A company that fits out marine exhibitions and motion-control classrooms needs a six-axis Stewart motion platform. It must carry sensors, small test rigs or a scale boat through a convincing swell, in front of visitors. Two people roll it into place, plug it into the customer's own drive and control cabinet, and run it indoors all day. A laboratory may let them drill the floor. An exhibition hall will not.

The top should sit low at rest, so that visitors look down on the exhibit and heavy payloads are easy to load. The payload must stay up when the power fails.

The maker builds motion machinery to order in a general machining and welding shop. It can pay for simple tooling only, not for pressure-casting dies or hardened moulds. Two fitters assemble each machine with hand tools and a bench press.

| Need | Target or limit |
|---|---|
| Yearly volume | 60 |
| Payload | 100 kg, centred up to 300 mm above the top |
| Travel from mid height, one motion at a time | surge and sway ±100 mm, heave ±75 mm, roll, pitch and yaw ±15° |
| Straight-line speed, full payload, standing free | 200 mm/s in any direction |
| Top surface at rest | at most 750 mm above the floor |
| Floor space at rest | within 1,300 × 1,300 mm |
| Mass without payload | at most 170 kg |
| Drive motors | 220 V, 4.5 kW in all |
| Payload fixing | six M10 on a 260 mm circle; two 8 mm dowels 80 mm apart, 140 mm off centre |
| Power failure | payload held at any height |
| Duty | 8 hours a day, greased without dismantling |

---

**What the legs must do**

The payload and a steel top of about 22 kg weigh 1,200 N. With six legs at 47° to the floor, each carries 1,200 / (6 × sin 47°) = 270 N at rest. Tilt and a high payload centre raise that several times. I estimate 1.6 kN on the worst leg in the worst mix of leg lengths, and size the drives above it.

The crosses of the lower joints stand 487 mm from the centre and those of the upper ones 281 mm. On that layout the travel targets ask for legs between 511 and 634 mm long, cross to cross. I give them 502.5 to 652.5 mm between limit switches, a working stroke of 150 mm, and 5 mm more to a bumper at each end.

**Screws, not cranks**

Six motors with crank arms would also move the top. A 100 mm arm under 1.6 kN needs 160 N·m, so a 2.4 N·m motor would want a reducer of about 67:1 with little play. A ball screw does the same job directly. With a 5 mm lead, 2.4 N·m at 85% efficiency gives 2π × 2.4 × 0.85 / 0.005 = 2.56 kN, and 3,000 rpm gives 250 mm/s. A 10 mm lead would halve the thrust to 1.28 kN, which is too little. Six 750 W motors use the whole 4.5 kW. Their peak torque of 7.2 N·m gives about 7.5 kN after the belt's losses, and that sizes the leg.

A ball screw runs back under load. The brake must hold 1,600 × 0.005 / 2π = 1.3 N·m, so each motor has a spring-applied one.

**Keeping the top low**

A motor in line with the screw would lengthen each leg by about 90 mm. On the same joints the top would then rest near 765 mm, over the limit. I fold the motor back beside the barrel, 100 mm from the screw, and join them with a 20 mm wide 5M belt on two 24-tooth pulleys. The belt pulls 2.4 / 0.0191 = 126 N at rated torque. The top rests at 650 mm.

The price is width. The base is 986 mm wide, but the belt housings reach about 1,130 mm.

**Joints that can follow**

On level pads the lower joints would be bent 43° at rest, almost at their 45° limit. I tilt every seat by 30°, which leaves 13°. Each joint is a bought 19 × 48 mm cross in needle cups between two forks.

The screw's torque must not turn the nut, so a key on the piston runs in a groove of the barrel. But a keyed rod between two universal joints has five freedoms where the top needs six, and would bind. So the upper fork turns on the rod's end, in a lined bush between two needle thrust bearings.

The leg-side forks are pulled and pushed along their own axis. Those on the pads are loaded at a slant that bends one ear outward, so they get a casting of their own with a 47 mm neck against 42 mm.

**Stopping a leg**

A leg at full speed needs about 6 mm to stop on its drive and 9 mm on its brake, while the switch trips 5 mm before the bumper. The bumper takes the rest. Both are 20 mm polyurethane rings of 60 Shore D; the lower has a stiffness of 120 × 585 / 20 = 3.5 kN/mm. If the leg runs in at full speed, still driven at peak thrust, it squeezes by 5.4 mm under 19 kN. A longer stroke is no free gain: I estimate that the top loses its hold on the legs with all six bumpers squeezed by 10 mm.

**A base that rolls and stays down**

Each leg leans almost exactly along a long side of the base, so its foot pulls on the side rail there. At 7.5 kN that is 5.1 kN in a 25 × 25 × 2 mm tube, or 28 MPa of plain pull. The pivots stand 106 mm above the rail's axis, and the bending this puts into rails and deck has still to be worked out. Solid steel corner pads hold the tilted seats, the caster threads and two M12 anchor threads each, and put weight low and far out. Three spokes, a hub, a hatch frame and a 5 mm deck complete the weldment.

The top is a 15 mm steel plate with four lightening holes and the payload's hole pattern. Light exhibits such as a boat rest on two tacky mats.

**How it is made at sixty a year**

- The 360 barrels need 105 m of profile, enough for a plain extrusion die. Keyway and switch slots then need no machining, and the screw ports only tapping.
- The forks, 1,440 a year from two patterns, are investment-cast steel, machined only where other parts fit.
- Belt housings, covers, motor plates, bearing seats and front caps are milled from 6061. Their shapes are prismatic and the numbers too small for dies.
- Rods, rod flanges and glands are turned from C45 and chromed.
- Deck and top are laser-cut; rails and spokes are sawn.

Motors, screws, belts, pulleys, bearings, crosses, seals, switches, casters and connectors are bought.

**Cables across a moving joint**

Each leg has a power cable of 11.5 mm, an encoder cable and three switch leads. At 7.5 diameters the power cable wants a bend of 86 mm or more. The bundle hangs in a free loop from a clamp on the belt housing to an elbow gland on the deck; I estimate 95 mm at the tightest. All six end in a box under the deck, wired from above through a flush lid.

**Assembly and service**

The base is welded, painted and put on its casters. Each joint is pressed together at the bench, and each leg is built whole. One fitter can lift it, at about 12 kg. It is set on its pad and swung aside to reach each of its four screws. The upper pads join the legs in pairs, and the top plate drops onto six dowels. The legs are then measured, so that the controller takes out the weld distortion.

With the rod out, a needle nozzle greases the screw through a plugged port in the barrel. The screw's bearings and the needle cups are sealed for life. The thrust bearings at the rod's end are not, and without a port they would have to run on their first fill for good. A plugged M4 port in the gland's head lets a pointed nozzle fill the upper one with the leg in place, and a flat on the pivot inside leads the grease on to the lower one. That head is 40 mm wide, because the rod's 35 mm would leave a wall of 4.4 mm, too thin for a thread that stops the plug short of the needles.

**Check against the brief**

- Payload 100 kg: to be tested; each leg is rated at 2.5 kN against an estimated 1.6 kN.
- Travel: met, with legs of 511 to 634 mm inside 502.5 to 652.5 mm; to be worked out again if the screw brakes lengthen the legs.
- Speed: the drives give at least 250 / sin 58.2° = 294 mm/s in heave. **Missed sideways when standing free.** I estimate that a caster lifts at 2.1 m/s² in the worst pose, and a power cut stops the top harder than that. Payloads over 10 kg are therefore held to 80 mm/s sideways on casters. Full speed needs the floor anchors. For halls that forbid drilling, the base must get outriggers with feet, bolted to the anchor threads. Their reach has to be worked out for a power cut at 200 mm/s with 100 kg, inside the 1,300 mm.
- Top at rest: met, 650 mm against 750 mm, but without the screw brakes, which must not add more than 100 mm.
- Floor space at rest: met, about 1,130 mm at the widest against 1,300 mm, without the outriggers or a skirt.
- Mass: open. I estimate 145 to 155 kg without the screw brakes, the outriggers and any skirt, which must share the 170 − 155 = 15 kg left; to be weighed.
- Motors: met, 6 × 750 W = 4.5 kW at 220 V.
- Payload fixing: met, six M10 on a 260 mm circle and two 8 mm dowel holes 80 mm apart, 140 mm off centre.
- Power failure: **missed if a belt breaks.** Each motor has its brake; holding to be tested. These brakes hold the screws through the belts, so a broken belt would let its leg run back. Each screw must have a spring-applied brake of its own that also closes when its belt breaks; its room has to be worked out and may raise the top.
- Duty: greasing met, through ports for the ball screws and for the thrust bearings at the rods' ends. **Missed for the rods' bronze bushes**, which have no port: each front cap needs one, or the bush a self-lubricating lining. Life to be tested.
- Visitors close by: open. The moving legs and forks can crush a hand, and nothing covers them. A skirt on the machine or a barrier round it has to be laid out before release.

The model still lacks the outriggers, the screw brakes, the greasing of the rod bushes and the guard.

Weak spots: a crash at peak thrust reaches about 20 kN, near the static limit of the screw's bearings, and can dish their retainer, so both are inspected after one. That isn't enough: the drives' peak torque must be capped, or the bearings and their retainer made stronger, until both stand such a crash. The forks pass each other by only about 1 mm in the worst mix of leg lengths, and their casting tolerances have to be worked out against that.

design.py (build123d, millimetres) builds the pieces and their assembly, and ends with product, the parts list, where each made piece names the folder of its shop programs. Its other words: bodies: what moves as one, the first standing still; joins: how the copies of a body hold; joints: a tree, each at 0 in the pose drawn; stops: copies that meet at the end of a range; loops: pins that close a linkage; couples: gears, screws, belts and cables; cables: drawn only; order: each copy with the way it comes from, and how far; show: about six seconds of the product at work; carries: the load of its use; yearly: how many are made in a year; spec: the ratings, loads, sizes and flows of such a product; drives: what moves each axis; tools: tool points with their payload. Part 1 of 3:

FILE: design.py
"""Six-axis Stewart motion platform with fold-back electric cylinders, 100 kg payload."""

import functools
import math
from types import SimpleNamespace

from build123d import *


# ---- Threads and fits
PITCH = {3: 0.5, 4: 0.7, 5: 0.8, 6: 1, 8: 1.25, 10: 1.5, 12: 1.75}
CLEAR = {3: 3.4, 4: 4.5, 5: 5.5, 6: 6.6, 8: 9}
HEAD = {3: (5.5, 2.5), 4: (7, 3), 5: (8.5, 4), 6: (10, 5), 8: (13, 6)}  # ISO 4762 head and key
BUTTON_HEAD = {5: (9.5, 2.75, 3), 6: (10.5, 3.3, 4)}  # ISO 7380 head, its height and key
SUNK_HEAD = {4: (9, 2.5), 8: (17.9, 5)}  # ISO 10642 head and key
LEAD_IN = 0.5
PLAY = 0.06  # spigots and pilots, off the shaft
PRESS = 0.08

# ---- Base: a welded hexagon on three casters
CASTER_H = 90
BASE_REACH, BASE_NOSE = 536, 116  # centre to short side, length of short side
RAIL, RAIL_WALL, RAIL_R = 25, 2, 2
DECK_T = 5
DECK_Z = CASTER_H + RAIL
HUB_AF = 50  # hub and spokes under the deck
PAD_W, PAD_D, PAD_H = 170, 97, 111
PAD_GAP = 0.3  # beside each pad, for fitting up the deck
SEAT_TILT = 30  # both pads' facets
LOW_SEAT = (48, 37, 87)  # on the lower pad: across, in from the nose, up
SEAT_TURN = 4  # each base yoke, from its facet's fall line
CASTER_IN, CASTER_HOLES, CASTER_TAP = 48, (80, 60), 16  # standard castor plate
ANCHOR_AT, ANCHOR_TAP = (68, 74), 20  # two M12 under each pad take a site's anchor studs, clear of the caster's swing
WHEEL_D, WHEEL_W, TRAIL, GUARD_D = 65, 26, 22, 46
CASTER_TURNS = (-62, 115, -125)  # the way that each wheel trails
BASE_SIDE = BASE_REACH / 2 + BASE_NOSE / 2 * math.cos(math.radians(30))  # centre to long side
PAD_CORNER = (PAD_W - BASE_NOSE) / 2 * math.tan(math.radians(60))  # where the pad leaves the long side
RAIL_L = 2 * ((BASE_REACH - PAD_CORNER - RAIL) * math.cos(math.radians(30)) - PAD_W / 4)  # on its axis
SPOKE_L = BASE_REACH - PAD_D - HUB_AF / 2

# ---- Top
TOP_REACH, TOP_NOSE, TOP_Z, TOP_T = 313, 110, 635, 15
TOP_PAD_D = 72
HIGH_SEAT = (29, 36, 27)  # on the upper pad: across, in from the nose, down
TOP_OPENING, WINDOW_D, WINDOW_R = 160, 120, 180  # lightening holes
PAYLOAD_PCD, DOWEL_D, DOWEL_Y, DOWEL_X = 260, 8, -140, 40  # six M10 and two dowel holes
TOP_BOLTS, TOP_TAP = (42, 40), 13  # four M8 hold each upper pad, their heads flush with the plate
MAT, MAT_X = (24, 36, 1), 96  # two tacky mats keep the boat's keel from sliding
PAD_DOWEL, PAD_DOWEL_X, PAD_DOWEL_PLAY, PAD_DOWEL_DEPTH = (6, 16), 42, 0.03, 9.5  # two dowels locate it, shut in by blind holes
PAD_DOWEL_WIDE = 6.3  # the second dowel only clocks the pad: its hole in the plate takes up the error of their pitch

# ---- Universal joints: flanged yokes round a 19 x 48 cross
YOKE_H, FLANGE_D, FLANGE_T, YOKE_PCD = 36, 65, 6, 52
SPIGOT_D, SPIGOT_H, RECESS_H = 30, 2, 2.5
PAD_CONE = 1.8  # the top yoke's spigot is a cone, so that an upper pad drops onto its two tilted yokes
SEAT_CONE = PAD_CONE + 0.15  # the flange seats before the cone does
EAR_R, FORK_R, NECK_R, FORK_GAP, THROAT_Z, THROAT_R, EAR_BEVEL = 13.5, 28.5, 21, 36, 6.5, 15, 3
PAD_NECK_R = 23.5  # base and top yokes are stouter at the neck: a slanting leg bends one of their ears outward
CUP_D, CUP_PRESS, CUP_L, CUP_FLOOR, CROSS_SPAN, TRUNNION_D = 19, 0.04, 11, 1.6, 48, 10
RING_T, RING_GROOVE_D, RING_GROOVE_W = 1, 20, 1.1  # DIN 472, 19 mm bore
RING_WALL = CROSS_SPAN / 2 + RING_T  # each ring bears on its groove's outer wall, which leaves the cross 0.08 of end play
CUP_MOUTH, CUP_LEAD = RING_WALL + 1.2, 30  # where the cone that leads a cup in meets the bore, and its angle
CLOCK_PIN, CLOCK_PROUD, CLOCK_HOLE, CLOCK_SLOT = (4, 8), 3, 4.2, 8  # a dowel clocks each yoke on its pad, in a hole below and a slot above
PAD_BOLTS = [45 + 90 * k for k in range(4)]
LEG_BOLTS = [30 + 60 * k for k in range(6)]
PAD_TAP = 12
TOP_GRIP, TOP_BORE_D = 10, 10  # the top yokes are screwed from above, before the plate goes on

# ---- Cylinder: z runs up the leg from the lower cross, x points to the motor
LEG_SEATS = [(corner, side) for corner in range(3) for side in (-1, 1)]  # from the front left
CLOCKING = (30, 60, 60, 60, 60, 60)  # each motor, up from the outward side of its leg
BARREL_W, BARREL_R, BARREL_L, BORE = 80, 7, 292, 63
BARREL_SEAT = (63.5, 13)  # bored at both ends for the spigots
TIE_PITCH, TIE_TAP = 66, 24
KEYWAY_W, KEYWAY_TO = 12.4, 34.8
FLUTE_AT, FLUTE_R = 30, 0.8  # a fine flute on each side of each corner
SLOT_AT, SLOT_D, SLOT_MOUTH, SLOT_DEPTH = 24, 4.2, 3.2, 2.8  # 4 mm C-slots for drop-in cylinder switches
GREASE_PORT_Z = 60  # with the rod out, a needle nozzle reaches the ball screw here
GREASE_PLUG, GREASE_WASHER = (6, 8), (6.4, 12, 1.6)  # its head seats on a sealing washer, with its tip 2.1 short of the bore
BOX_BACK, BOX_FRONT, BOX_W, BOX_R = 45, 140, 85, 3  # the belt housing, about the screw's axis
COVER_T, HOUSING_H = 10, 46
COVER_BORE_D, COVER_BORE_H, COVER_RELIEF_D, COVER_RELIEF_H = 9.5, 5.5, 14, 2
END_SCREW_AT, END_SCREW_TAP = (132, 27), 13
BELT_CENTRES = 100
CHAMBER_W, CHAMBER_H, WELL, WELL_R, HUB_HOLE = 48, 28, (52, 80), 5.5, 46
SEAT_SCREW_Y, SEAT_SCREW_BORE, SEAT_SCREW_TAP = 34, 10, 14
PLATE_T, PLATE_BACK, PLATE_HOLE = 12, 42, 34
PLATE_SCREWS, BELT_TRAVEL = (34, 69), 2  # slots for tensioning; a ball-end key reaches their screws through four plugs in the cover
PLATE_WASHER = (5.3, 10, 1)  # captive on each of those screws, it bridges the slot
ACCESS_TAP = 8  # the thread ends short, so that no plug can drop onto the belt
LUG, NOTCH_W, TENSION_Z = (7, 20, 8.5), 25, 4.3
CLIP_AT, CLIP_TAP, CLIP_LEAN = (48, 29), 10, 30  # the cable clip's screw, and the cables' slope toward the cover
CLIP_DROP, CLIP_BAND = 20, 1  # from the screw to the middle of the cables
SEAT_H, SEAT_SPIGOT = 24, 9
THRUST = (15, 35, 11)  # two 7202 bearings, sealed and greased for life, so that no grease reaches the belt
SHOULDER_D, SHOULDER_H, SEAL_D, SEAL_H, SEAL_LIP = 29, 2, 26, 4, 22
RETAINER_D, RETAINER_T, RETAINER_NOSE, RETAINER_PCD, RETAINER_TAP, RETAINER_ROOM = 56, 6, 2, 46, 12, 13
RETAINER_GAP = 0.8  # its nose clamps the bearings before its flange can seat, even if the pair is 0.5 narrow
RETAINER_MOUTH = 1.5  # this chamfer of its bore clears the hub of the screw's pulley
O_RING_D, O_CORD, O_GROOVE_W, O_GROOVE_H = 73, 2, 2.6, 1.5  # mean diameter of O-ring 71 x 2
# The bumpers are polyurethane of 60 Shore D (120 MPa): 3.5 kN/mm below, 4.4 above. They are sized for a leg that runs in at full speed (11 J) and is still driven.
# Rated thrust squeezes the lower one by 3.3 mm and the upper one by 2.9, under 13 kN; peak thrust by 5.4 and 4.5 mm, under 20 kN.
# The latter is about the thrust bearings' static limit, so they and the bumpers are inspected after such a crash
LOW_BUMPER, LOW_BUMPER_SUNK = (23, 36, 20), 2  # it stands 12 beyond the nut's screw heads
HIGH_BUMPER, HIGH_BUMPER_SUNK = (38, 49, 20), 2  # it also keeps the rod bush in
BARB, UNDERCUT = (0.6, 1.1), (0.7, 1.2)  # each bumper snaps into a groove: radial height, width
CAP_T, CAP_SPIGOT, CAP_BORE_D, CAP_BORE_H = 12, 12.5, 10.5, 6.5
BUSH_D, BUSH_L, CAP_NECK = 40, 15, 36
WIPER_D, WIPER_H, WIPER_L = 43, 4, 7  # the wiper's foot fills a closed groove, and its lip stands out of the cap
CAP_LIP_D, CAP_LIP_T = 40, 2  # the groove's outer wall, which keeps the wiper in
VENT_R, VENT_D, BREATHER_DEPTH = 28, 3, 15
SCREW_D, SCREW_LEAD, JOURNAL_D, TIP_L = 20, 5, 12, 15
TIP_FIT, TIP_CLEAR, TIP_FLOAT = 0.1, 1, 0.5  # the tip bush is free on its journal, in the rod's drawn bore, and under a washer that seats on the screw's end
NUT_D, NUT_L, NUT_FLANGE, NUT_FLANGE_T, NUT_PCD, NUT_TAP = 36, 32, 58, 10, 47, 12  # DIN 69051 nut, 20 x 5
NUT_BOLTS = [side + turn for side in (90, 270) for turn in (-45, 0, 45)]
PISTON_D, STRIP_ROOT, STRIP_Z, STRIP_W, MAGNET_D, MAGNET_H = 62.4, 59.8, 4, 10, 50, 5
KEY, KEY_FLOOR, KEY_Z = (12, 32, 7), 27, 36
ROD_D, ROD_BORE, ROD_L = 35, 25, 240
ROD_THREAD, GLAND_THREAD, STUB_THREAD = (32, 1.5, 20), (30, 1, 12), (12, 1, 16)  # diameter, pitch, length
FLATS_AF, FLATS_L = 30, 14  # for a plain spanner, on the gland's head and on the rod's foot
ROD_FLANGE_T, ROD_FLANGE_BORE_H, SWIVEL_GAP = 9, 5, 1
SWIVEL, SWIVEL_WASHER_T = (12, 26, 4), 1  # needle thrust bearing AXK 1226 between its washers, 30 kN static, one for each way
RACE_CORNER = 0.1  # the largest radius in the corners of those washers' seats, for the washers have no chamfer
SWIVEL_ROOM, SWIVEL_BUSH = (26.3, 8), (12, 14, 15)  # in the gland
SWIVEL_SEAL, SWIVEL_GROOVE = (23.5, 1.5), (23.9, 2)  # an O-ring closes that room
SWIVEL_HEAD, SWIVEL_PLUG, SWIVEL_TAP = 40, (4, 4), 5  # the gland's head has a grease port to the upper bearing; its thread ends short, so that the plug can't reach the needles
SWIVEL_FLAT = 0.8  # a flat on the stub, with its edges rounded, leads the grease past the bush to the lower bearing
STUB_WASHER, STUB_NUT = (13, 24, 2.5), (STUB_THREAD[0], 18, 10.8)  # the self-locking nut takes out the swivel's play
# From limit switch to limit switch, and on to each bumper. A leg at full speed stops in 6 mm on its drive and in 9 on its brake; the bumper takes the last of that.
# The top would reach a singular pose only with all six bumpers squeezed by 10 mm. In any mix of legs driven into them at peak thrust, the payload
# asks 1.6 kN of a leg at most, and the forks pass each other, with the upper pivots under 55 degrees and the lower ones under 31
WORK_STROKE, OVERTRAVEL, HOME = 150, 5, 25
STROKE = WORK_STROKE + 2 * OVERTRAVEL
SWITCH_REACH = 8  # the magnet gives 6.3 mT in a slot, and a switch's 2.8 mT up to this far each way
MOTOR_W, MOTOR_FLANGE, MOTOR_BODY, MOTOR_L, ENCODER_D = 80, 9, 82, 110, 68
PILOT_D, PILOT_H, MOTOR_PCD, SHAFT_D, SHAFT_L = 70, 3, 90, 19, 35  # 80 mm servo flange
ENCODER_Z, ENCODER_AF, ENCODER_PCD = 92, 64, 50  # the encoder's cap: its seam, its flats and its four screws
POWER_Z, SIGNAL_Z = 52, 93
SIGNAL_TURN = 35  # the encoder's plug is turned so that its cable passes the power plug
TEETH, BELT_PITCH, BELT_W, BELT_BACK = 24, 5, 20, 1.7  # HTD 5M
PULLEY_OD, GROOVE_R, GROOVE_DEPTH, GROOVE_FLARE, TIP_R = 37.05, 1.6, 2.16, 6, 0.45  # ISO 13050 H5M groove
PULLEY_FACE, PULLEY_RIM, RIM_D, PULLEY_HUB, PULLEY_L = 21, 1.5, 44, 30, 35.5
SET_SCREW, SET_SCREW_Z = (5, 5), 26  # the motor's shaft has no shoulder, so a set screw holds its pulley
DISC_T = 3
MOTOR_KEY, SCREW_KEY = (6, 2.8), (4, 1.8)  # DIN 6885: width, depth in the hub
KEY_L = 18

COVER_Z = YOKE_H
HOUSING_Z = COVER_Z + COVER_T
SEAT_Z = HOUSING_Z + HOUSING_H
BARREL_Z = SEAT_Z + SEAT_H
CAP_Z = BARREL_Z + BARREL_L
PLATE_Z = SEAT_Z - PLATE_T
SHOULDER_Z = SEAT_Z - RETAINER_T  # the screw's pulley bears here
PULLEY_Z = SHOULDER_Z - PULLEY_L
DISC_NOSE = SEAT_Z - SHAFT_L - PULLEY_Z  # it reaches the end of the motor's shaft
LOW_BUMPER_Z = BARREL_Z + SEAT_SPIGOT - LOW_BUMPER_SUNK
BUSH_Z = CAP_Z - CAP_SPIGOT + HIGH_BUMPER_SUNK
WIPER_Z = CAP_T - CAP_LIP_T - WIPER_H  # in the cap
# with the rod right in
NUT_Z = LOW_BUMPER_Z + LOW_BUMPER[2]
PISTON_Z = NUT_Z + NUT_FLANGE_T
PISTON_L = BUSH_Z - HIGH_BUMPER[2] - STROKE - PISTON_Z
MAGNET_Z = PISTON_Z + PISTON_L - MAGNET_H - 0.5
ROD_Z = PISTON_Z + PISTON_L - ROD_THREAD[2]
GLAND_Z, GLAND_L = ROD_Z + ROD_L - GLAND_THREAD[2], GLAND_THREAD[2] + FLATS_L
SWIVEL_Z = GLAND_Z + GLAND_L - SWIVEL_ROOM[1]  # the floor of the gland's room
SWIVEL_PORT_Z = SWIVEL_Z + SWIVEL[2] / 2
STUB_NUT_Z = GLAND_Z - SWIVEL[2] - STUB_WASHER[2]  # the face that bears
STUB_Z = STUB_NUT_Z + 0.5 - STUB_THREAD[2]
STUB_L = GLAND_Z + GLAND_L + SWIVEL_GAP + ROD_FLANGE_T - STUB_Z
LEG_IN = STUB_Z + STUB_L + YOKE_H  # cross to cross
TIP_Z = ROD_Z + STROKE + 2
# low limit, home, high limit; each limit stays tripped from its end of the working stroke until its bumper is fully squeezed
SWITCH_Z = [MAGNET_Z + MAGNET_H / 2 + out for out in (OVERTRAVEL - SWITCH_REACH, HOME + SWITCH_REACH, STROKE - OVERTRAVEL + SWITCH_REACH)]

# ---- Cable loops
# Each leg's bundle flexes in a free loop, from the clip on its belt housing to an elbow gland on the deck. Both grip every cable in a five-hole rubber insert.
# All cables are of drag-chain grade, rated for 7.5 diameters in continuous flexing, which is 86 mm for the power cable.
# In any mix of leg lengths the two rear loops bend to no less than 95 mm of radius, and the other four to no less than 110
# Each loop, as seen from its leg's corner of the base: the elbow's place and its turn, then the place and heading of the loop's middle when parked
FIRST_LOOP = (150, -130), 40, (61, -346, 170), (-2, 10, -1)  # 340 long
SIDE_LOOP = FIRST_LOOP[0], -5, (134, -370, 159), (3, 14, -2)  # 340 long
REAR_LOOP = (93, -208), -45, (168, -401, 155), (4, 9, -2)  # 310 long; its elbow stands over the connector box
LOOPS = [FIRST_LOOP, SIDE_LOOP, SIDE_LOOP, REAR_LOOP, REAR_LOOP, SIDE_LOOP]
BUNDLE = [(11.5, -4.2, 0), (6, 5.6, 3.2), (2.6, 7.6, -2.6), (2.6, 5, -6), (2.6, 1.6, -8.2)]  # diameter and place in the insert: power, encoder, three switch leads
INSERT_D, INSERT_L, INSERT_GRIP = 24, 12, 0.3  # each hole is so much smaller than its cable
ELBOW_R, ELBOW_D, ELBOW_NOSE = 46, 30, 28
UNDER_R = 41  # under the deck the bundles run taut from gland to gland

# ---- Connector box under the deck
CASE_W, CASE_D, CASE_H, CASE_T, CASE_Y = 340, 155, 83, 1.5, 207.5
CASE_FLANGE, CASE_SCREWS, CASE_SEAM = 22, (362, 128), 0.2  # its seams and its rim are closed with sealant
ENTRY_X, ENTRY_Z, ENTRY_HOLE = (-130, -65, 65, 130), 34, 32.3  # for M32 cable glands
ENTRY_THREAD, ENTRY_AF, ENTRY_NOSE, ENTRY_NUT = (32, 1.5, 13), 36, 33, (32, 41, 7)
ENTRY_BORE, ENTRY_FOOT = 21, 5
HATCH, HATCH_R, HATCH_LAP, HATCH_CLEAR = (200, 134), 8, 6, (168, 114)  # a flush lid in the deck opens the box from above
LID_T, LID_GAP, LID_SCREWS, FRAME_T, GASKET_T = 4, 0.4, (184, 80), 4, 1.5
SOCKET_X, SOCKET_Z, SOCKET_CUT, SOCKET_HOLES, CLINCH_HOLE = 107, 26, (86, 35), (103, 32), 5.4  # size 16B bulkhead housing
LEVER_W, LEVER_REACH = 57, 64  # its locking lever passes under the rail, and is worked from the outer end
DSUB_CUT, DSUB_Z = (56, 14), 16  # 25-pin D-sub
BOARD, BOARD_R, BOARD_Y, BOARD_HOLES, STANDOFF_H, STANDOFF_HOLE = (100, 124, 1.6), 2, 13, (90, 104), 8, 4.2
DSUB_HOLES = [(side * 47.1 / 2, BOARD[1] / 2 - 9.1) for side in (1, -1)]
HEADER_X, HEADER_Y = (12, 25, 38), (-42, -14, 14)
EARTH_AT, STUD_AT = (145, 150), (-73, 5)  # on the deck, and on the box's floor
CASE_Z = DECK_Z - CASE_H


# ---- Sketches and features that several pieces share
def polar(radius, angle):
    return radius * math.cos(math.radians(angle)), radius * math.sin(math.radians(angle))


def turned_about(point, angle):
    return tuple(Vector(*point).rotate(Axis.Z, angle))[:2]


def bolt_circle(diameter, angles):
    return [polar(diameter / 2, a) for a in angles]


def four(across_x, across_y, x=0, y=0):
    return [(x + i * across_x / 2, y + j * across_y / 2) for i, j in ((1, 1), (-1, 1), (-1, -1), (1, -1))]


def threefold(points):
    return [turned_about(p, 120 * k) for k in range(3) for p in points]


def bevelled(rows):
    """Rows of (diameter, z) or (diameter, z, chamfer) that close to an outline, as (radius, z) with the chamfers cut."""
    corners, out = [Vector(r[0] / 2, r[1]) for r in rows], []
    for k, (row, here) in enumerate(zip(rows, corners)):
        ways = [(corners[k - 1] - here), (corners[(k + 1) % len(rows)] - here)]
        out += [tuple(here + w.normalized() * row[2])[:2] for w in ways] if len(row) > 2 else [tuple(here)[:2]]
    return out


def half_section(outside, inside=None):
    """The sketch that a turned piece is revolved from; both lists run up the axis."""
    inside = inside or [(0, outside[0][1]), (0, outside[-1][1])]
    with BuildSketch(Plane.XZ) as section:
        Polygon(*bevelled([*outside, *inside[::-1]]), align=None)
    return section.sketch


def ring_section(bore, outside, height, chamfer=0.3, z=0):
    return half_section([(outside, z, chamfer), (outside, z + height, chamfer)], [(bore, z, chamfer), (bore, z + height, chamfer)])


def looking_down(z):
    return Plane((0, 0, z), x_dir=(1, 0, 0), z_dir=(0, 0, -1))


def on(plane, points):
    return [plane.location * Pos(*p) for p in points]


def tapped(places, size, depth):
    """Blind tapped holes; the drill goes three pitches deeper."""
    with Locations(*places):
        Hole(size / 2, depth)
        Hole((size - PITCH[size]) / 2, depth + 3 * PITCH[size])


def drilled(diameter, depth):
    """What a twist drill takes out, to its point."""
    with BuildPart(mode=Mode.PRIVATE) as hole:
        revolve(half_section([(0, -depth), (diameter, 0.3 * diameter - depth), (diameter, 0)], [(0, 0)]), Axis.Z)
    return hole.part


def undercut(diameter, z):
    """The groove that a bumper's barb snaps into."""
    return half_section([(diameter + 2 * UNDERCUT[0], z), (diameter + 2 * UNDERCUT[0], z + UNDERCUT[1])])


def seat_bore(places, diameter, depth, lead_in=LEAD_IN):
    with Locations(*places):
        Cylinder(diameter / 2, depth, align=DOWN, mode=Mode.SUBTRACT)
        Cone(diameter / 2, diameter / 2 + lead_in, lead_in, align=DOWN, mode=Mode.SUBTRACT)


def spanner_flats(z):
    with Locations(*[(0, side * (FLATS_AF + ROD_D) / 2, z) for side in (1, -1)]):
        Box(ROD_D, ROD_D, FLATS_L, align=UP, mode=Mode.SUBTRACT)


UP = (Align.CENTER, Align.CENTER, Align.MIN)
DOWN = (Align.CENTER, Align.CENTER, Align.MAX)
TIE_BOLTS = four(TIE_PITCH, TIE_PITCH)
END_SCREWS = [(END_SCREW_AT[0], side * END_SCREW_AT[1]) for side in (1, -1)]
SEAT_SCREWS = [(0, side * SEAT_SCREW_Y) for side in (1, -1)]
RETAINER_SCREWS = bolt_circle(RETAINER_PCD, PAD_BOLTS)
MOTOR_SCREWS = bolt_circle(MOTOR_PCD, PAD_BOLTS)
ACCESS_PLUGS = four(*PLATE_SCREWS, x=BELT_CENTRES)
CLOCK_AT = (YOKE_PCD / 2, 0)
COVER_HOLES = bolt_circle(YOKE_PCD, range(0, 360, 30))  # the cylinder is clocked in steps of 30 degrees


def low_seat(side):
    """A yoke's seat on the lower pad: it falls along the base's long side."""
    return Pos(side * LOW_SEAT[0], *LOW_SEAT[1:]) * Rot(0, 0, -side * 30) * Rot(-SEAT_TILT, 0, 0) * Rot(0, 0, 90 + side * SEAT_TURN)


def high_seat(side):
    """A yoke's seat under the upper pad, with x toward the pad's ridge."""
    return Pos(side * HIGH_SEAT[0], HIGH_SEAT[1], -HIGH_SEAT[2]) * Rot(0, -side * SEAT_TILT, 0) * Rot(180, 0, 90 + side * 90)


def seat_screws(seats, z=0):
    return [seat * Pos(*p, z) for seat in seats for p in bolt_circle(YOKE_PCD, PAD_BOLTS)]


# ---- Base and top
PAD_OUTLINE = [(BASE_NOSE / 2, 0), (PAD_W / 2, PAD_CORNER), (PAD_W / 2, PAD_D), (-PAD_W / 2, PAD_D), (-PAD_W / 2, PAD_CORNER), (-BASE_NOSE / 2, 0)]
NOTCH_X, NOTCH_Y = PAD_W / 2 + PAD_GAP, PAD_D - BASE_REACH
NOTCH_MOUTH = (NOTCH_X - BASE_NOSE / 2) * math.tan(math.radians(60)) - BASE_REACH
ANCHOR_HOLES = [(side * ANCHOR_AT[0], ANCHOR_AT[1]) for side in (1, -1)]
DECK_OUTLINE = threefold([(-NOTCH_X, NOTCH_MOUTH), (-NOTCH_X, NOTCH_Y), (NOTCH_X, NOTCH_Y), (NOTCH_X, NOTCH_MOUTH)])
DECK_ENTRIES = [turned_about((side * x, y), 120 * corner) for (corner, side), ((x, y), *_) in zip(LEG_SEATS, LOOPS)]
BOX_SCREWS = four(*CASE_SCREWS, y=CASE_Y)
LID_HOLES = four(*LID_SCREWS)
TOP_OUTLINE = threefold([(TOP_NOSE / 2, TOP_REACH), (-TOP_NOSE / 2, TOP_REACH)])
TOP_WINDOWS = threefold([(0, WINDOW_R)])
PAD_TAPS = four(*TOP_BOLTS, y=TOP_PAD_D / 2)
PAD_DOWELS = [(side * PAD_DOWEL_X, TOP_PAD_D / 2) for side in (1, -1)]
TOP_BOLT_HOLES, TOP_DOWEL_HOLES, TOP_WIDE_HOLES = (threefold([(x, TOP_REACH - y) for x, y in spots]) for spots in (PAD_TAPS, PAD_DOWELS[:1], PAD_DOWELS[1:]))
PAYLOAD_HOLES = bolt_circle(PAYLOAD_PCD, range(0, 360, 60))
DOWEL_HOLES = [(side * DOWEL_X, DOWEL_Y) for side in (1, -1)]


def make_deck():
    with BuildPart() as deck:
        with BuildSketch():
            Polygon(*DECK_OUTLINE, align=None)
            with Locations(*DECK_ENTRIES):
                Circle(ENTRY_HOLE / 2, mode=Mode.SUBTRACT)
            with Locations((0, CASE_Y)):
                RectangleRounded(*HATCH, HATCH_R, mode=Mode.SUBTRACT)
        extrude(amount=DECK_T)
        with Locations(*BOX_SCREWS):
            Hole(4 / 2)
        with Locations(EARTH_AT):
            Hole(5 / 2)
    return deck.part


def tube_section():
    with BuildSketch(Plane.YZ) as section:
        RectangleRounded(RAIL, RAIL, RAIL_R)
        Rectangle(RAIL - 2 * RAIL_WALL, RAIL - 2 * RAIL_WALL, mode=Mode.SUBTRACT)
    return section.sketch


def make_side_rail():
    with BuildPart() as rail:
        extrude(tube_section(), amount=RAIL_L / 2 + RAIL, both=True)
        for end in (1, -1):
            split(bisect_by=Plane((end * RAIL_L / 2, 0, 0), z_dir=(end * math.cos(math.radians(60)), -math.sin(math.radians(60)), 0)), keep=Keep.BOTTOM)
    return rail.part


def make_spoke():
    with BuildPart() as spoke:
        extrude(tube_section(), amount=SPOKE_L)
    return spoke.part


def make_hub():
    with BuildPart() as hub:
        with BuildSketch():
            RegularPolygon(HUB_AF / 2, 6, major_radius=False)
        extrude(amount=RAIL)
    return hub.part


def make_lower_pad():
    seats = [low_seat(side) for side in (1, -1)]
    with BuildPart() as pad:
        with BuildSketch():
            Polygon(*PAD_OUTLINE, align=None)
        extrude(amount=PAD_H)
        for seat in seats:
            split(bisect_by=Plane(seat), keep=Keep.BOTTOM)
        seat_bore(seats, SPIGOT_D, RECESS_H)
        tapped(seat_screws(seats), 5, PAD_TAP)
        with Locations(*[seat * Pos(*CLOCK_AT) for seat in seats]):
            Hole(CLOCK_HOLE / 2, CLOCK_PROUD + 1)
        tapped(on(looking_down(0), four(*CASTER_HOLES, y=-CASTER_IN)), 8, CASTER_TAP)
        tapped(on(looking_down(0), [(x, -y) for x, y in ANCHOR_HOLES]), 12, ANCHOR_TAP)
    return pad.part


def make_top_plate():
    with BuildPart() as plate:
        with BuildSketch():
            Polygon(*TOP_OUTLINE, align=None)
            Circle(TOP_OPENING / 2, mode=Mode.SUBTRACT)
            with Locations(*TOP_WINDOWS):
                Circle(WINDOW_D / 2, mode=Mode.SUBTRACT)
        extrude(amount=TOP_T)
        with Locations(*PAYLOAD_HOLES):
            Hole(10 / 2)
        with Locations(*DOWEL_HOLES):
            Hole(DOWEL_D / 2)
        with Locations(*on(Plane.XY.offset(TOP_T), TOP_BOLT_HOLES)):
            CounterSinkHole(CLEAR[8] / 2, SUNK_HEAD[8][0] / 2, counter_sink_angle=90)
        with Locations(*on(looking_down(0), [(x, -y) for x, y in TOP_DOWEL_HOLES])):
            Hole((PAD_DOWEL[0] + PAD_DOWEL_PLAY) / 2, PAD_DOWEL_DEPTH)
            add(drilled(PAD_DOWEL[0] - 0.2, PAD_DOWEL_DEPTH + 2), mode=Mode.SUBTRACT)
        with Locations(*on(looking_down(0), [(x, -y) for x, y in TOP_WIDE_HOLES])):
            add(drilled(PAD_DOWEL_WIDE, PAD_DOWEL_DEPTH + 2), mode=Mode.SUBTRACT)
    return plate.part


def make_upper_pad():
    seats = [high_seat(side) for side in (1, -1)]
    with BuildPart() as pad:
        Box(TOP_NOSE, TOP_PAD_D, 2 * HIGH_SEAT[2], align=(Align.CENTER, Align.MIN, Align.MAX))
        for seat in seats:
            split(bisect_by=Plane(seat), keep=Keep.BOTTOM)
        seat_bore(seats, SPIGOT_D - 2 * PAD_CONE, RECESS_H, SEAT_CONE)
        with Locations(*seat_screws(seats, -TOP_GRIP)):
            Cylinder(CLEAR[5] / 2, TOP_GRIP, align=UP, mode=Mode.SUBTRACT)
            Cylinder(TOP_BORE_D / 2, TOP_PAD_D, align=DOWN, mode=Mode.SUBTRACT)
        with BuildSketch(*[Plane(seat) for seat in seats]):
            with Locations(CLOCK_AT):
                SlotOverall(CLOCK_SLOT, CLOCK_HOLE)
        extrude(amount=-CLOCK_PROUD - 0.5, mode=Mode.SUBTRACT)
        tapped(on(Plane.XY, PAD_TAPS), 8, TOP_TAP)
        with Locations(*PAD_DOWELS):
            Hole(PAD_DOWEL[0] / 2, PAD_DOWEL[1] / 2)
            Hole((PAD_DOWEL[0] - 0.2) / 2, PAD_DOWEL[1] / 2 + 1)
    return pad.part


# ---- Universal joints
def make_yoke_casting(neck, stock=0):
    """Flange and fork, as cast; stock lies on the flange's face and its spigot."""
    top = YOKE_H + EAR_R
    with BuildPart() as yoke:
        with BuildSketch(Plane.XZ) as bulb:
            with BuildLine():
                Line((neck, FLANGE_T + 3), (neck, FLANGE_T + 2))
                TangentArc((neck, FLANGE_T + 2), (neck + 2, FLANGE_T), tangent=(0, -1))
                Polyline((neck + 2, FLANGE_T), (0, FLANGE_T), (0, top + 1), (FORK_R - 5, top + 1))
                TangentArc((FORK_R, YOKE_H + 3), (FORK_R - 5, top + 1), tangent=(0, 1))
                Line((FORK_R, YOKE_H + 3), (FORK_R, YOKE_H - 4))
                TangentArc((FORK_R, YOKE_H - 4), (neck, FLANGE_T + 3), tangent=(0, -1))
            make_face()
        revolve(axis=Axis.Z)
        with BuildSketch(Plane.YZ):
            SlotCenterToCenter(2 * YOKE_H, 2 * EAR_R, rotation=90)
        extrude(amount=FLANGE_D, both=True, mode=Mode.INTERSECT)
        with BuildSketch(Plane.XZ):
            with Locations((0, THROAT_Z + YOKE_H)):
                RectangleRounded(FORK_GAP, 2 * YOKE_H, THROAT_R)
        extrude(amount=FLANGE_D, both=True, mode=Mode.SUBTRACT)
        # bevels on the ears' inner edges let the two forks pass each other
        with BuildSketch(Plane.XY.offset(THROAT_Z + 4)):
            for side in (1, -1):
                edge = [(FORK_GAP / 2, EAR_R - EAR_BEVEL), (FORK_GAP / 2 + EAR_BEVEL + 1, EAR_R + 1)]
                Polygon(*[(side * x, side * y) for x, y in (*edge, *[(-x, y) for x, y in edge[::-1]])], align=None)
        extrude(amount=top, mode=Mode.SUBTRACT)
        revolve(half_section([(SPIGOT_D + 2 * stock, -SPIGOT_H - stock), (SPIGOT_D + 2 * stock, -stock - 1), (SPIGOT_D + 2 * stock + 2, -stock), (FLANGE_D, -stock), (FLANGE_D, FLANGE_T, 1)]), Axis.Z)
    return yoke.part


@functools.cache
def machined_yoke(neck, spigot_chamfer):
    across = Plane.YZ.shift_origin((0, 0, YOKE_H))
    with BuildPart() as yoke:
        add(make_yoke_casting(neck))
        spigot = [(SPIGOT_D - PLAY - 2 * spigot_chamfer, -SPIGOT_H), (SPIGOT_D - PLAY, spigot_chamfer - SPIGOT_H), (SPIGOT_D - PLAY, 0)]
        revolve(half_section([(FLANGE_D, -SPIGOT_H), (FLANGE_D, 0)], spigot), Axis.Z, mode=Mode.SUBTRACT)
        with Locations(across):
            Cylinder(CUP_D / 2, FLANGE_D, mode=Mode.SUBTRACT)
            with Locations(Location(), Rot(180, 0, 0)):
                with Locations((0, 0, RING_WALL)):
                    Cylinder(RING_GROOVE_D / 2, RING_GROOVE_W, align=DOWN, mode=Mode.SUBTRACT)
                with Locations((0, 0, CUP_MOUTH)):
                    Cone(CUP_D / 2, CUP_D / 2 + 3 * math.tan(math.radians(CUP_LEAD)), 3, align=UP, mode=Mode.SUBTRACT)
    return yoke.part


def make_base_yoke():
    with BuildPart() as yoke:
        add(machined_yoke(PAD_NECK_R, LEAD_IN))
        with Locations(*on(looking_down(0), bolt_circle(YOKE_PCD, PAD_BOLTS))):
            Hole(CLEAR[5] / 2, FLANGE_T + 1)
        with Locations(*on(looking_down(0), [CLOCK_AT])):
            Hole(CLOCK_PIN[0] / 2, FLANGE_T + 1)
    return yoke.part


def make_top_yoke():
    with BuildPart() as yoke:
        add(machined_yoke(PAD_NECK_R, PAD_CONE))
        with Locations(*on(looking_down(0), bolt_circle(YOKE_PCD, PAD_BOLTS))):
            Hole(5 / 2, FLANGE_T + 1)
        with Locations(*on(looking_down(0), [CLOCK_AT])):
            Hole(CLOCK_PIN[0] / 2, FLANGE_T + 1)
    return yoke.part


def make_leg_yoke():
    with BuildPart() as yoke:
        add(machined_yoke(NECK_R, LEAD_IN))
        with Locations(*on(looking_down(0), bolt_circle(YOKE_PCD, LEG_BOLTS))):
            Hole(5 / 2, FLANGE_T + 1)
    return yoke.part


def make_cross():
    tip, shoulder = CROSS_SPAN / 2 - CUP_FLOOR - 0.04, CROSS_SPAN / 2 - CUP_L - 0.2
    with BuildPart() as cross:
        Sphere(7.5, rotation=(0, 0, 45))
        for way in (Plane.YZ, Plane.XZ):
            with Locations(way):
                Cylinder(5.8, 2 * shoulder)
                Cylinder(TRUNNION_D / 2, 2 * tip)
        chamfer([e for e in cross.edges().filter_by(GeomType.CIRCLE) if e.arc_center.length > tip - 0.1], 1)
    return cross.part


def make_needle_cup():
    with BuildPart() as cup:
        revolve(half_section([(CUP_D + CUP_PRESS, 0, 0.4), (CUP_D + CUP_PRESS, CUP_L - 1.5), (CUP_D - 2, CUP_L - 1.5), (CUP_D - 2, CUP_L, 0.5)],
                             [(0, 0), (0, CUP_FLOOR), (TRUNNION_D + 0.04, CUP_FLOOR), (TRUNNION_D + 0.04, CUP_L, 0.3)]), Axis.Z)
    return cup.part


def make_retaining_ring():
    with BuildPart() as ring:
        with BuildSketch():
            Circle(RING_GROOVE_D / 2)
            with Locations((0.4, 0)):
                Circle(RING_GROOVE_D / 2 - 1.8, mode=Mode.SUBTRACT)
            lugs = bolt_circle(RING_GROOVE_D - 4.4, (27, -27))
            with Locations(*lugs):
                Circle(1.9)
                Circle(0.9, mode=Mode.SUBTRACT)
            Polygon((0, 0), polar(RING_GROOVE_D, -13), polar(RING_GROOVE_D, 13), align=None, mode=Mode.SUBTRACT)
        extrude(amount=-RING_T)
    return ring.part


# ---- Belt drive
def housing_outline(z=0):
    with BuildSketch(Plane.XY.offset(z)) as outline:
        with Locations(((BOX_FRONT - BOX_BACK) / 2, 0)):
            RectangleRounded(BOX_FRONT + BOX_BACK, BOX_W, BOX_R)
    return outline.sketch


def make_housing_cover():
    with BuildPart() as cover:
        extrude(housing_outline(), amount=COVER_T)
        chamfer(cover.edges().filter_by(Plane.XY), LEAD_IN)
        seat_bore([looking_down(0)], SPIGOT_D, RECESS_H)
        with Locations(*TIE_BOLTS, *END_SCREWS):
            Hole(CLEAR[6] / 2)
        with Locations(*on(Plane.XY.offset(COVER_T), COVER_HOLES)):
            CounterBoreHole(CLEAR[5] / 2, COVER_BORE_D / 2, COVER_BORE_H)
        with Locations((0, 0, COVER_T), (BELT_CENTRES, 0, COVER_T)):
            Hole(COVER_RELIEF_D / 2, COVER_RELIEF_H)
        tapped(on(looking_down(0), ACCESS_PLUGS), 8, ACCESS_TAP)
    return cover.part


STEP_X, STEP_Z = BELT_CENTRES - PLATE_BACK - BELT_TRAVEL, HOUSING_H - PLATE_T


def make_belt_housing():
    with BuildPart() as housing:
        extrude(housing_outline(), amount=HOUSING_H)
        chamfer(housing.edges().group_by(Axis.Z)[0], LEAD_IN)
        # step for the motor plate, with the lug that the tension screw pulls against
        with Locations((STEP_X, 0, STEP_Z)):
            Box(BOX_FRONT, 2 * BOX_W, HOUSING_H, align=(Align.MIN, Align.CENTER, Align.MIN), mode=Mode.SUBTRACT)
        with Locations((BOX_FRONT, 0, STEP_Z)):
            Box(*LUG, align=(Align.MAX, Align.CENTER, Align.MIN))
        with Locations(Plane.YZ.offset(BOX_FRONT).location * Pos(0, STEP_Z + TENSION_Z)):
            Hole(CLEAR[4] / 2, LUG[0])
        # belt chamber
        with BuildSketch():
            with Locations((BELT_CENTRES / 2, 0)):
                SlotCenterToCenter(BELT_CENTRES, CHAMBER_W)
            with Locations((BELT_CENTRES, 0)):
                RectangleRounded(*WELL, WELL_R)
        extrude(amount=CHAMBER_H, mode=Mode.SUBTRACT)
        Hole(CHAMBER_W / 2)
        seat_bore([(0, 0, HOUSING_H)], RETAINER_D, RETAINER_ROOM)
        with BuildSketch():
            with Locations((BELT_CENTRES, 0)):
                Circle(HUB_HOLE / 2)
            with Locations(*four(*PLATE_SCREWS, x=BELT_CENTRES)):
                SlotCenterToCenter(2 * BELT_TRAVEL, CLEAR[5])
        extrude(amount=STEP_Z, mode=Mode.SUBTRACT)
        with Locations(*TIE_BOLTS):
            Hole(CLEAR[6] / 2)
        with Locations(*on(looking_down(0), SEAT_SCREWS)):
            CounterBoreHole(CLEAR[5] / 2, SEAT_SCREW_BORE / 2, CHAMBER_H)
        tapped(on(looking_down(0), END_SCREWS), 6, END_SCREW_TAP)
        tapped([Plane((CLIP_AT[0], side * BOX_W / 2, CLIP_AT[1]), z_dir=(0, side, 0)) for side in (1, -1)], 5, CLIP_TAP)
    return housing.part


PLATE_FRONT = BOX_FRONT - BELT_CENTRES
NOTCH_FLOOR = PLATE_FRONT - LUG[0] - BELT_TRAVEL


def make_motor_plate():
    with BuildPart() as plate:
        with BuildSketch():
            with Locations(((PLATE_FRONT - PLATE_BACK) / 2, 0)):
                RectangleRounded(PLATE_FRONT + PLATE_BACK, BOX_W, BOX_R)
            with Locations((NOTCH_FLOOR + NOTCH_W / 2, 0)):
                RectangleRounded(NOTCH_W, NOTCH_W, BOX_R + 0.5, mode=Mode.SUBTRACT)
        extrude(amount=PLATE_T)
        Hole(PLATE_HOLE / 2)
        seat_bore([(0, 0, PLATE_T)], PILOT_D, PILOT_H + 0.5)
        with Locations(*MOTOR_SCREWS):
            Hole(6 / 2)
        with Locations(*four(*PLATE_SCREWS)):
            Hole(5 / 2)
        with Locations(Plane.YZ.offset(NOTCH_FLOOR).location * Pos(0, TENSION_Z)):
            Hole(4 / 2, NOTCH_FLOOR)
    return plate.part


@functools.cache
def toothed_outline():
    """Round-bottomed grooves with flared flanks and rounded tips."""
    centre = PULLEY_OD / 2 - GROOVE_DEPTH + GROOVE_R
    root, flank = Vector(centre, 0) + Vector(*polar(GROOVE_R, 90 + GROOVE_FLARE)), Vector(*polar(GROOVE_DEPTH, GROOVE_FLARE))
    side = [tuple(root)[:2], tuple(root + flank)[:2]]
    with BuildSketch(mode=Mode.PRIVATE) as groove:
        with BuildLine():
            Polyline(*side, *[(x, -y) for x, y in side[::-1]])
            ThreePointArc(side[0], (centre - GROOVE_R, 0), (root.X, -root.Y))
        make_face()
    with BuildSketch(mode=Mode.PRIVATE) as outline:
        Circle(PULLEY_OD / 2)
        with PolarLocations(0, TEETH):
            add(groove.sketch, mode=Mode.SUBTRACT)
        fillet([v for v in outline.vertices() if abs(Vector(v).length - PULLEY_OD / 2) < 1e-4], TIP_R)
    return outline.sketch


def pulley(bore, key):
    rim = PULLEY_FACE + PULLEY_RIM
    with BuildPart() as wheel:
        extrude(toothed_outline(), amount=PULLEY_FACE)
        revolve(half_section([(RIM_D, PULLEY_FACE), (RIM_D, rim), (PULLEY_HUB, rim), (PULLEY_HUB, PULLEY_L, LEAD_IN)]), Axis.Z)
        seat_bore([looking_down(0), Pos(0, 0, PULLEY_L)], bore, PULLEY_L)
        Box(bore / 2 + key[1], key[0], PULLEY_L, align=(Align.MIN, Align.CENTER, Align.MIN), mode=Mode.SUBTRACT)
    return wheel.part


def make_motor_pulley():
    with BuildPart() as wheel:
        add(pulley(SHAFT_D, MOTOR_KEY))
        with Locations(Plane((0, PULLEY_HUB / 2, SET_SCREW_Z), z_dir=(0, 1, 0))):
            Hole(SET_SCREW[0] / 2, PULLEY_HUB / 2)
    return wheel.part


def make_screw_pulley():
    return pulley(JOURNAL_D, SCREW_KEY)


DISC_L = DISC_T + DISC_NOSE
DISC_OUTSIDE = [(RIM_D, 0, 0.3), (RIM_D, DISC_T, 0.3), (JOURNAL_D - PLAY, DISC_T), (JOURNAL_D - PLAY, DISC_L, LEAD_IN)]
DISC_INSIDE = [(CLEAR[5], 0), (CLEAR[5], DISC_L)]


def make_pulley_disc():
    """The belt's lower flange. It clamps the screw's pulley to its shoulder; on the motor its nose seats on the shaft's end."""
    with BuildPart() as disc:
        revolve(half_section(DISC_OUTSIDE, DISC_INSIDE), Axis.Z)
    return disc.part


def make_belt():
    """The belt's back, with teeth along the two free runs only."""
    with BuildPart() as belt:
        with BuildSketch():
            with Locations((BELT_CENTRES / 2, 0)):
                SlotCenterToCenter(BELT_CENTRES, PULLEY_OD + 2 * BELT_BACK)
                SlotCenterToCenter(BELT_CENTRES, PULLEY_OD, mode=Mode.SUBTRACT)
            with Locations(*[(x, side * (PULLEY_OD / 2 - 0.55)) for x in range(2 * BELT_PITCH, BELT_CENTRES - BELT_PITCH, BELT_PITCH) for side in (1, -1)]):
                Circle(1.5)
        extrude(amount=BELT_W)
    return belt.part


def key_outline(width, plane):
    with BuildSketch(plane) as outline:
        SlotOverall(KEY_L, width, rotation=90)
    return outline.sketch


def key_floor(shaft, key):
    return shaft / 2 + key[1] - 0.2 - key[0]


def make_shaft_key(key):
    with BuildPart() as piece:
        extrude(key_outline(key[0], Plane.YZ), amount=key[0])
    return piece.part


SHAFT_KEY_Z = SHOULDER_Z - 3 - KEY_L / 2
END_TAP = 14  # M5 in the shafts' ends


def make_motor():
    """The servo motor's case, flange face on z = 0."""
    with BuildPart() as motor:
        with BuildSketch():
            RectangleRounded(MOTOR_W, MOTOR_W, 5)
            with Locations(*MOTOR_SCREWS):
                Circle(CLEAR[6] / 2, mode=Mode.SUBTRACT)
        extrude(amount=MOTOR_FLANGE)
        for z, height, width in ((MOTOR_FLANGE, 6, MOTOR_W), (MOTOR_FLANGE + 6, MOTOR_BODY - MOTOR_FLANGE - 20, MOTOR_W - 1), (MOTOR_BODY - 14, 14, MOTOR_W)):
            with BuildSketch(Plane.XY.offset(z)):
                Rectangle(width, width)
                with Locations(*four(MOTOR_W - 8, MOTOR_W - 8)):
                    Circle(12, mode=Mode.SUBTRACT)
                if width < MOTOR_W:  # grooves along the stator
                    with Locations(*[turned_about((width / 2, y), 90 * k) for k in range(4) for y in (-20, -16, 16, 20)]):
                        Circle(1, mode=Mode.SUBTRACT)
            extrude(amount=height)
        # the brake's round housing, a seam, and the encoder's eight-sided cap with its screws
        revolve(half_section([(ENCODER_D, MOTOR_BODY), (ENCODER_D, ENCODER_Z - 1, 0.5), (ENCODER_AF - 2, ENCODER_Z - 1), (ENCODER_AF - 2, ENCODER_Z)]), Axis.Z)
        with BuildSketch(Plane.XY.offset(ENCODER_Z)) as cap:
            RegularPolygon(ENCODER_AF / 2, 8, major_radius=False, rotation=22.5)
            fillet(cap.vertices(), 6)
        extrude(amount=MOTOR_L - ENCODER_Z)
        chamfer(motor.edges().group_by(Axis.Z)[-1], 2)
        with Locations(*on(Plane.XY.offset(MOTOR_L), bolt_circle(ENCODER_PCD, PAD_BOLTS))):
            Hole(7 / 2, 3)
            with Locations((0, 0, -3)):
                Cylinder(HEAD[3][0] / 2, 2.5, align=UP)
        revolve(half_section([(PILOT_D - PLAY, -PILOT_H, LEAD_IN), (PILOT_D - PLAY, 0)]), Axis.Z)
        revolve(half_section([(SHAFT_D + 0.04, -PILOT_H), (SHAFT_D + 0.04, 12), (40.06, 12), (40.06, 60)]), Axis.Z, mode=Mode.SUBTRACT)
        # sockets for power with brake, and for the encoder
        for z, boss, thread in ((POWER_Z, 28, 22), (SIGNAL_Z, 20, 14)):
            with Locations(Plane((0, -MOTOR_W / 2 + 10, z), x_dir=(1, 0, 0), z_dir=(0, -1, 0))):
                Box(boss, boss, 13, align=UP)
                Cylinder(thread / 2, 21, align=UP)
    return motor.part


def make_motor_shaft():
    with BuildPart() as shaft:
        revolve(half_section([(SHAFT_D - 0.02, -SHAFT_L, LEAD_IN), (SHAFT_D - 0.02, 12.03), (40, 12.03), (40, 59.97)]), Axis.Z)
        extrude(key_outline(MOTOR_KEY[0], Plane.YZ.offset(key_floor(SHAFT_D, MOTOR_KEY)).shift_origin((key_floor(SHAFT_D, MOTOR_KEY), 0, SHAFT_KEY_Z - SEAT_Z))), amount=SHAFT_D, mode=Mode.SUBTRACT)
        tapped([looking_down(-SHAFT_L)], 5, END_TAP)
    return shaft.part


def make_rating_plate():
    with BuildPart() as plate:
        with BuildSketch(Plane.YZ):
            RectangleRounded(19, 44, 1.5)
        extrude(amount=0.3)
    return plate.part


def make_plug(thread, body, reach, tail):
    """A keyed right-angle plug on its socket's face; the cable leaves toward -y."""
    with BuildPart() as plug:
        revolve(half_section([(thread + 5, 0, 0.5), (thread + 5, 11, 0.5), (body, 11), (body, reach + body / 2, 3)], [(thread, 0), (thread, 8.5), (0, 8.5), (0, reach + body / 2)]), Axis.Z)
        with Locations(Plane.XZ.shift_origin((0, 0, reach))):
            Cylinder(body / 2 - 3, tail, align=UP)
            with Locations((0, 0, tail - 7)):
                Cylinder(body / 2 - 1.5, 6, align=UP)
    return plug.part


POWER_PLUG, SIGNAL_PLUG = (22, 22, 24, 28), (14, 15, 19, 22)


# ---- Cylinder
def barrel_outline(z=0):
    with BuildSketch(Plane.XY.offset(z)) as outline:
        RectangleRounded(BARREL_W, BARREL_W, BARREL_R)
    return outline.sketch


def barrel_section(bore=BORE):
    """The extrusion: bore with a keyway, four screw ports, eight switch slots and eight flutes. Its bore is honed to size."""
    with BuildSketch() as section:
        RectangleRounded(BARREL_W, BARREL_W, BARREL_R)
        Circle(bore / 2, mode=Mode.SUBTRACT)
        Rectangle(KEYWAY_TO, KEYWAY_W, align=(Align.MIN, Align.CENTER), mode=Mode.SUBTRACT)
        with Locations(*TIE_BOLTS):
            Circle((6 - PITCH[6]) / 2, mode=Mode.SUBTRACT)
        with Locations(*[Rot(0, 0, 90 * k) * Pos(BARREL_W / 2 - SLOT_DEPTH, side * SLOT_AT) for k in range(4) for side in (1, -1)]):
            Circle(SLOT_D / 2, mode=Mode.SUBTRACT)
            Rectangle(2 * SLOT_DEPTH, SLOT_MOUTH, align=(Align.MIN, Align.CENTER), mode=Mode.SUBTRACT)
        with Locations(*[turned_about((BARREL_W / 2, side * FLUTE_AT), 90 * k) for k in range(4) for side in (1, -1)]):
            Circle(FLUTE_R, mode=Mode.SUBTRACT)
    return section.sketch


def make_barrel():
    with BuildPart() as barrel:
        extrude(barrel_section(), amount=BARREL_L)
        with Locations(*on(looking_down(0), TIE_BOLTS), *on(Plane.XY.offset(BARREL_L), TIE_BOLTS)):
            Hole(6 / 2, TIE_TAP)
        seat_bore([looking_down(0), Pos(0, 0, BARREL_L)], *BARREL_SEAT, 2 * LEAD_IN)
        with Locations(Plane((-BARREL_W / 2, 0, GREASE_PORT_Z), z_dir=(-1, 0, 0))):
            Hole(6 / 2, BARREL_W / 2)
    return barrel.part


def o_ring_groove(z):
    return half_section([(O_RING_D + O_GROOVE_W, z), (O_RING_D + O_GROOVE_W, z + O_GROOVE_H)], [(O_RING_D - O_GROOVE_W, z), (O_RING_D - O_GROOVE_W, z + O_GROOVE_H)])


BARREL_SPIGOT = BARREL_SEAT[0] - 2 * PLAY

def make_bearing_seat():
    top = SEAT_H + SEAT_SPIGOT
    with BuildPart() as seat:
        extrude(barrel_outline(), amount=SEAT_H)
        revolve(half_section([(BARREL_SPIGOT, SEAT_H), (BARREL_SPIGOT, top, LEAD_IN)]), Axis.Z)
        revolve(o_ring_groove(SEAT_H - O_GROOVE_H), Axis.Z, mode=Mode.SUBTRACT)
        Hole(SEAL_LIP / 2)
        Cylinder(SHOULDER_D / 2, RETAINER_NOSE + 2 * THRUST[2] + SHOULDER_H, align=UP, mode=Mode.SUBTRACT)
        seat_bore([looking_down(0)], THRUST[1], RETAINER_NOSE + 2 * THRUST[2])
        seat_bore([(0, 0, top)], LOW_BUMPER[1], LOW_BUMPER_SUNK, 0.3)
        revolve(undercut(LOW_BUMPER[1], top - LOW_BUMPER_SUNK), Axis.Z, mode=Mode.SUBTRACT)
        seat_bore([(0, 0, top - LOW_BUMPER_SUNK)], SEAL_D, SEAL_H, 0.3)
        with Locations(*TIE_BOLTS):
            Hole(CLEAR[6] / 2)
        tapped(on(looking_down(0), RETAINER_SCREWS), 5, RETAINER_TAP)
        tapped(on(looking_down(0), SEAT_SCREWS), 5, SEAT_SCREW_TAP)
    return seat.part


RETAINER_OUTSIDE = [(RETAINER_D - PLAY, 0, LEAD_IN), (RETAINER_D - PLAY, RETAINER_T - RETAINER_GAP, 0.3), (THRUST[1] - PLAY, RETAINER_T - RETAINER_GAP),
                    (THRUST[1] - PLAY, RETAINER_T + RETAINER_NOSE, 0.3)]
RETAINER_INSIDE = [(SHOULDER_D, 0, RETAINER_MOUTH), (SHOULDER_D, RETAINER_T + RETAINER_NOSE, 0.3)]


def make_bearing_retainer():
    with BuildPart() as retainer:
        revolve(half_section(RETAINER_OUTSIDE, RETAINER_INSIDE), Axis.Z)
        with Locations(*RETAINER_SCREWS):
            Hole(CLEAR[5] / 2)
    return retainer.part


def make_front_cap():
    with BuildPart() as cap:
        extrude(barrel_outline(), amount=CAP_T)
        chamfer(cap.edges().group_by(Axis.Z)[-1], LEAD_IN)
        revolve(half_section([(BARREL_SPIGOT, -CAP_SPIGOT, LEAD_IN), (BARREL_SPIGOT, 0)]), Axis.Z)
        revolve(o_ring_groove(0), Axis.Z, mode=Mode.SUBTRACT)
        Hole(CAP_NECK / 2)
        seat_bore([looking_down(-CAP_SPIGOT)], HIGH_BUMPER[1], HIGH_BUMPER_SUNK, 0.3)
        revolve(undercut(HIGH_BUMPER[1], HIGH_BUMPER_SUNK - CAP_SPIGOT - UNDERCUT[1]), Axis.Z, mode=Mode.SUBTRACT)
        seat_bore([looking_down(HIGH_BUMPER_SUNK - CAP_SPIGOT)], BUSH_D, BUSH_L)
        seat_bore([(0, 0, CAP_T)], CAP_LIP_D, CAP_LIP_T)
        with Locations((0, 0, WIPER_Z)):
            Cylinder(WIPER_D / 2, WIPER_H, align=UP, mode=Mode.SUBTRACT)
        with Locations(*on(Plane.XY.offset(CAP_T), TIE_BOLTS)):
            CounterBoreHole(CLEAR[6] / 2, CAP_BORE_D / 2, CAP_BORE_H)
        # the barrel breathes through the spigot and a sintered plug
        with Locations(Plane((-BARREL_W / 2, 0, CAP_T / 2), z_dir=(-1, 0, 0))):
            Hole(5 / 2, 7)
            add(drilled(5 - PITCH[5], BREATHER_DEPTH), mode=Mode.SUBTRACT)
        with Locations(*on(looking_down(-CAP_SPIGOT), [(-VENT_R, 0)])):
            Hole(VENT_D / 2, CAP_SPIGOT + CAP_T / 2)
    return cap.part


BUSH = (ROD_D + 0.16, BUSH_D + PRESS, BUSH_L)  # pressing closes its bore by 0.05, and the rod's chrome takes 0.03
TIP_BUSH = (JOURNAL_D + TIP_FIT, ROD_BORE - TIP_CLEAR, TIP_L - TIP_FLOAT)
MAGNET = (MAGNET_D, PISTON_D - 1.4, MAGNET_H)
STUB_BUSH = (SWIVEL_BUSH[0] + 0.02, SWIVEL_BUSH[1] + CUP_PRESS, SWIVEL_BUSH[2])
TIP_WASHER = (5.3, 20, 1.5)


def make_ring(sizes):
    """The bushes and the magnet: bore, outside, length."""
    with BuildPart() as ring:
        revolve(ring_section(*sizes), Axis.Z)
    return ring.part


def bumper_section(sizes):
    """Outside and inside, from the barbed foot up."""
    bore, seat, length = sizes
    body, barb = seat - 0.3, seat + 2 * BARB[0]
    return [(body, 0), (barb, BARB[1] - 0.2), (barb, BARB[1]), (body, BARB[1]), (body, length, 0.3)], [(bore, 0, 0.3), (bore, length, 0.3)]


def make_bumper(sizes):
    with BuildPart() as bumper:
        revolve(half_section(*bumper_section(sizes)), Axis.Z)
    return bumper.part


PISTON_OUTSIDE = [(PISTON_D, 0, LEAD_IN), (PISTON_D, STRIP_Z), (STRIP_ROOT, STRIP_Z), (STRIP_ROOT, STRIP_Z + STRIP_W), (PISTON_D, STRIP_Z + STRIP_W),
                  (PISTON_D, PISTON_L - MAGNET_H - 0.5, LEAD_IN), (MAGNET_D - 0.1, PISTON_L - MAGNET_H - 0.5), (MAGNET_D - 0.1, PISTON_L, LEAD_IN)]
PISTON_INSIDE = [(NUT_D, 0, LEAD_IN), (NUT_D, PISTON_L - ROD_THREAD[2]), (ROD_THREAD[0], PISTON_L - ROD_THREAD[2]), (ROD_THREAD[0], PISTON_L)]


def make_piston():
    with BuildPart() as piston:
        revolve(half_section(PISTON_OUTSIDE, PISTON_INSIDE), Axis.Z)
        tapped(on(looking_down(0), bolt_circle(NUT_PCD, NUT_BOLTS)), 6, NUT_TAP)
        with BuildSketch(Plane((KEY_FLOOR, 0, KEY_Z), x_dir=(0, 0, 1), z_dir=(1, 0, 0))):
            SlotOverall(KEY[1] + PLAY, KEY[0] + PLAY)
        extrude(amount=KEY[2], mode=Mode.SUBTRACT)
    return piston.part


def make_guide_key():
    with BuildPart() as key:
        with BuildSketch():
            SlotOverall(KEY[1], KEY[0])
        extrude(amount=KEY[2])
        chamfer(key.edges().group_by(Axis.Z)[-1], LEAD_IN)
    return key.part


def make_guide_strip():
    with BuildPart() as strip:
        revolve(ring_section(STRIP_ROOT, STRIP_ROOT + 3, STRIP_W - 0.3), Axis.Z)
        Box(BORE, 2, STRIP_W, align=(Align.MIN, Align.CENTER, Align.MIN), mode=Mode.SUBTRACT)
    return strip.part


RELIEF = 2.65  # behind the rod's thread
ROD_ROOM = GLAND_THREAD[2] + SWIVEL[2] + STUB_WASHER[2] + 1  # the gland's thread and its relief, with the lower thrust bearing and the nut's washer
ROD_FLATS_Z = ROD_THREAD[2] + 1.5  # they stay inside the barrel, short of the wiper
ROD_OUTSIDE = [(ROD_THREAD[0], 0, 1), (ROD_THREAD[0], ROD_THREAD[2] - RELIEF), (ROD_THREAD[0] - 2.2, ROD_THREAD[2] - RELIEF), (ROD_THREAD[0] - 2.2, ROD_THREAD[2]),
               (ROD_D, ROD_THREAD[2]), (ROD_D, ROD_L, LEAD_IN)]
ROD_INSIDE = [(ROD_BORE, 0, LEAD_IN), (ROD_BORE, ROD_L - ROD_ROOM), (GLAND_THREAD[0] + 0.2, ROD_L - ROD_ROOM), (GLAND_THREAD[0] + 0.2, ROD_L - ROD_ROOM + 2),
              (GLAND_THREAD[0], ROD_L - ROD_ROOM + 2), (GLAND_THREAD[0], ROD_L)]


def make_rod():
    with BuildPart() as rod:
        revolve(half_section(ROD_OUTSIDE, ROD_INSIDE), Axis.Z)
        spanner_flats(ROD_FLATS_Z)
    return rod.part


GLAND_HEAD = GLAND_THREAD[2]
GLAND_OUTSIDE = [(GLAND_THREAD[0], 0, 0.7), (GLAND_THREAD[0], GLAND_HEAD - 2), (GLAND_THREAD[0] - 1.6, GLAND_HEAD - 2), (GLAND_THREAD[0] - 1.6, GLAND_HEAD),
                 (SWIVEL_HEAD, GLAND_HEAD), (SWIVEL_HEAD, GLAND_L, LEAD_IN)]
GLAND_INSIDE = [(SWIVEL_BUSH[1], 0, LEAD_IN), (SWIVEL_BUSH[1], SWIVEL_Z - GLAND_Z), (SWIVEL_ROOM[0], SWIVEL_Z - GLAND_Z), (SWIVEL_ROOM[0], GLAND_L, LEAD_IN)]


def make_swivel_gland():
    """It carries the swivel's bush and both thrust bearings, and seats on the rod's end."""
    with BuildPart() as gland:
        revolve(half_section(GLAND_OUTSIDE, GLAND_INSIDE), Axis.Z)
        spanner_flats(GLAND_HEAD)
        tapped([Plane((SWIVEL_HEAD / 2, 0, SWIVEL_PORT_Z - GLAND_Z), z_dir=(1, 0, 0))], SWIVEL_PLUG[0], SWIVEL_TAP)  # the drill breaks through
    return gland.part


def make_swivel_cage():
    """The needles in their cage, on the washer that stands still."""
    return make_washer(SWIVEL[0] + 0.1, SWIVEL[1], SWIVEL[2] - SWIVEL_WASHER_T - 0.02)


STUB_D, STUB_RELIEF, BOSS_D = SWIVEL[0] - 0.03, 1.6, SWIVEL_ROOM[0] - 0.2
BOSS_Z = SWIVEL_Z + SWIVEL[2] - STUB_Z
STUB_GROOVE = (BOSS_Z + 1, BOSS_Z + 1 + SWIVEL_GROOVE[1])
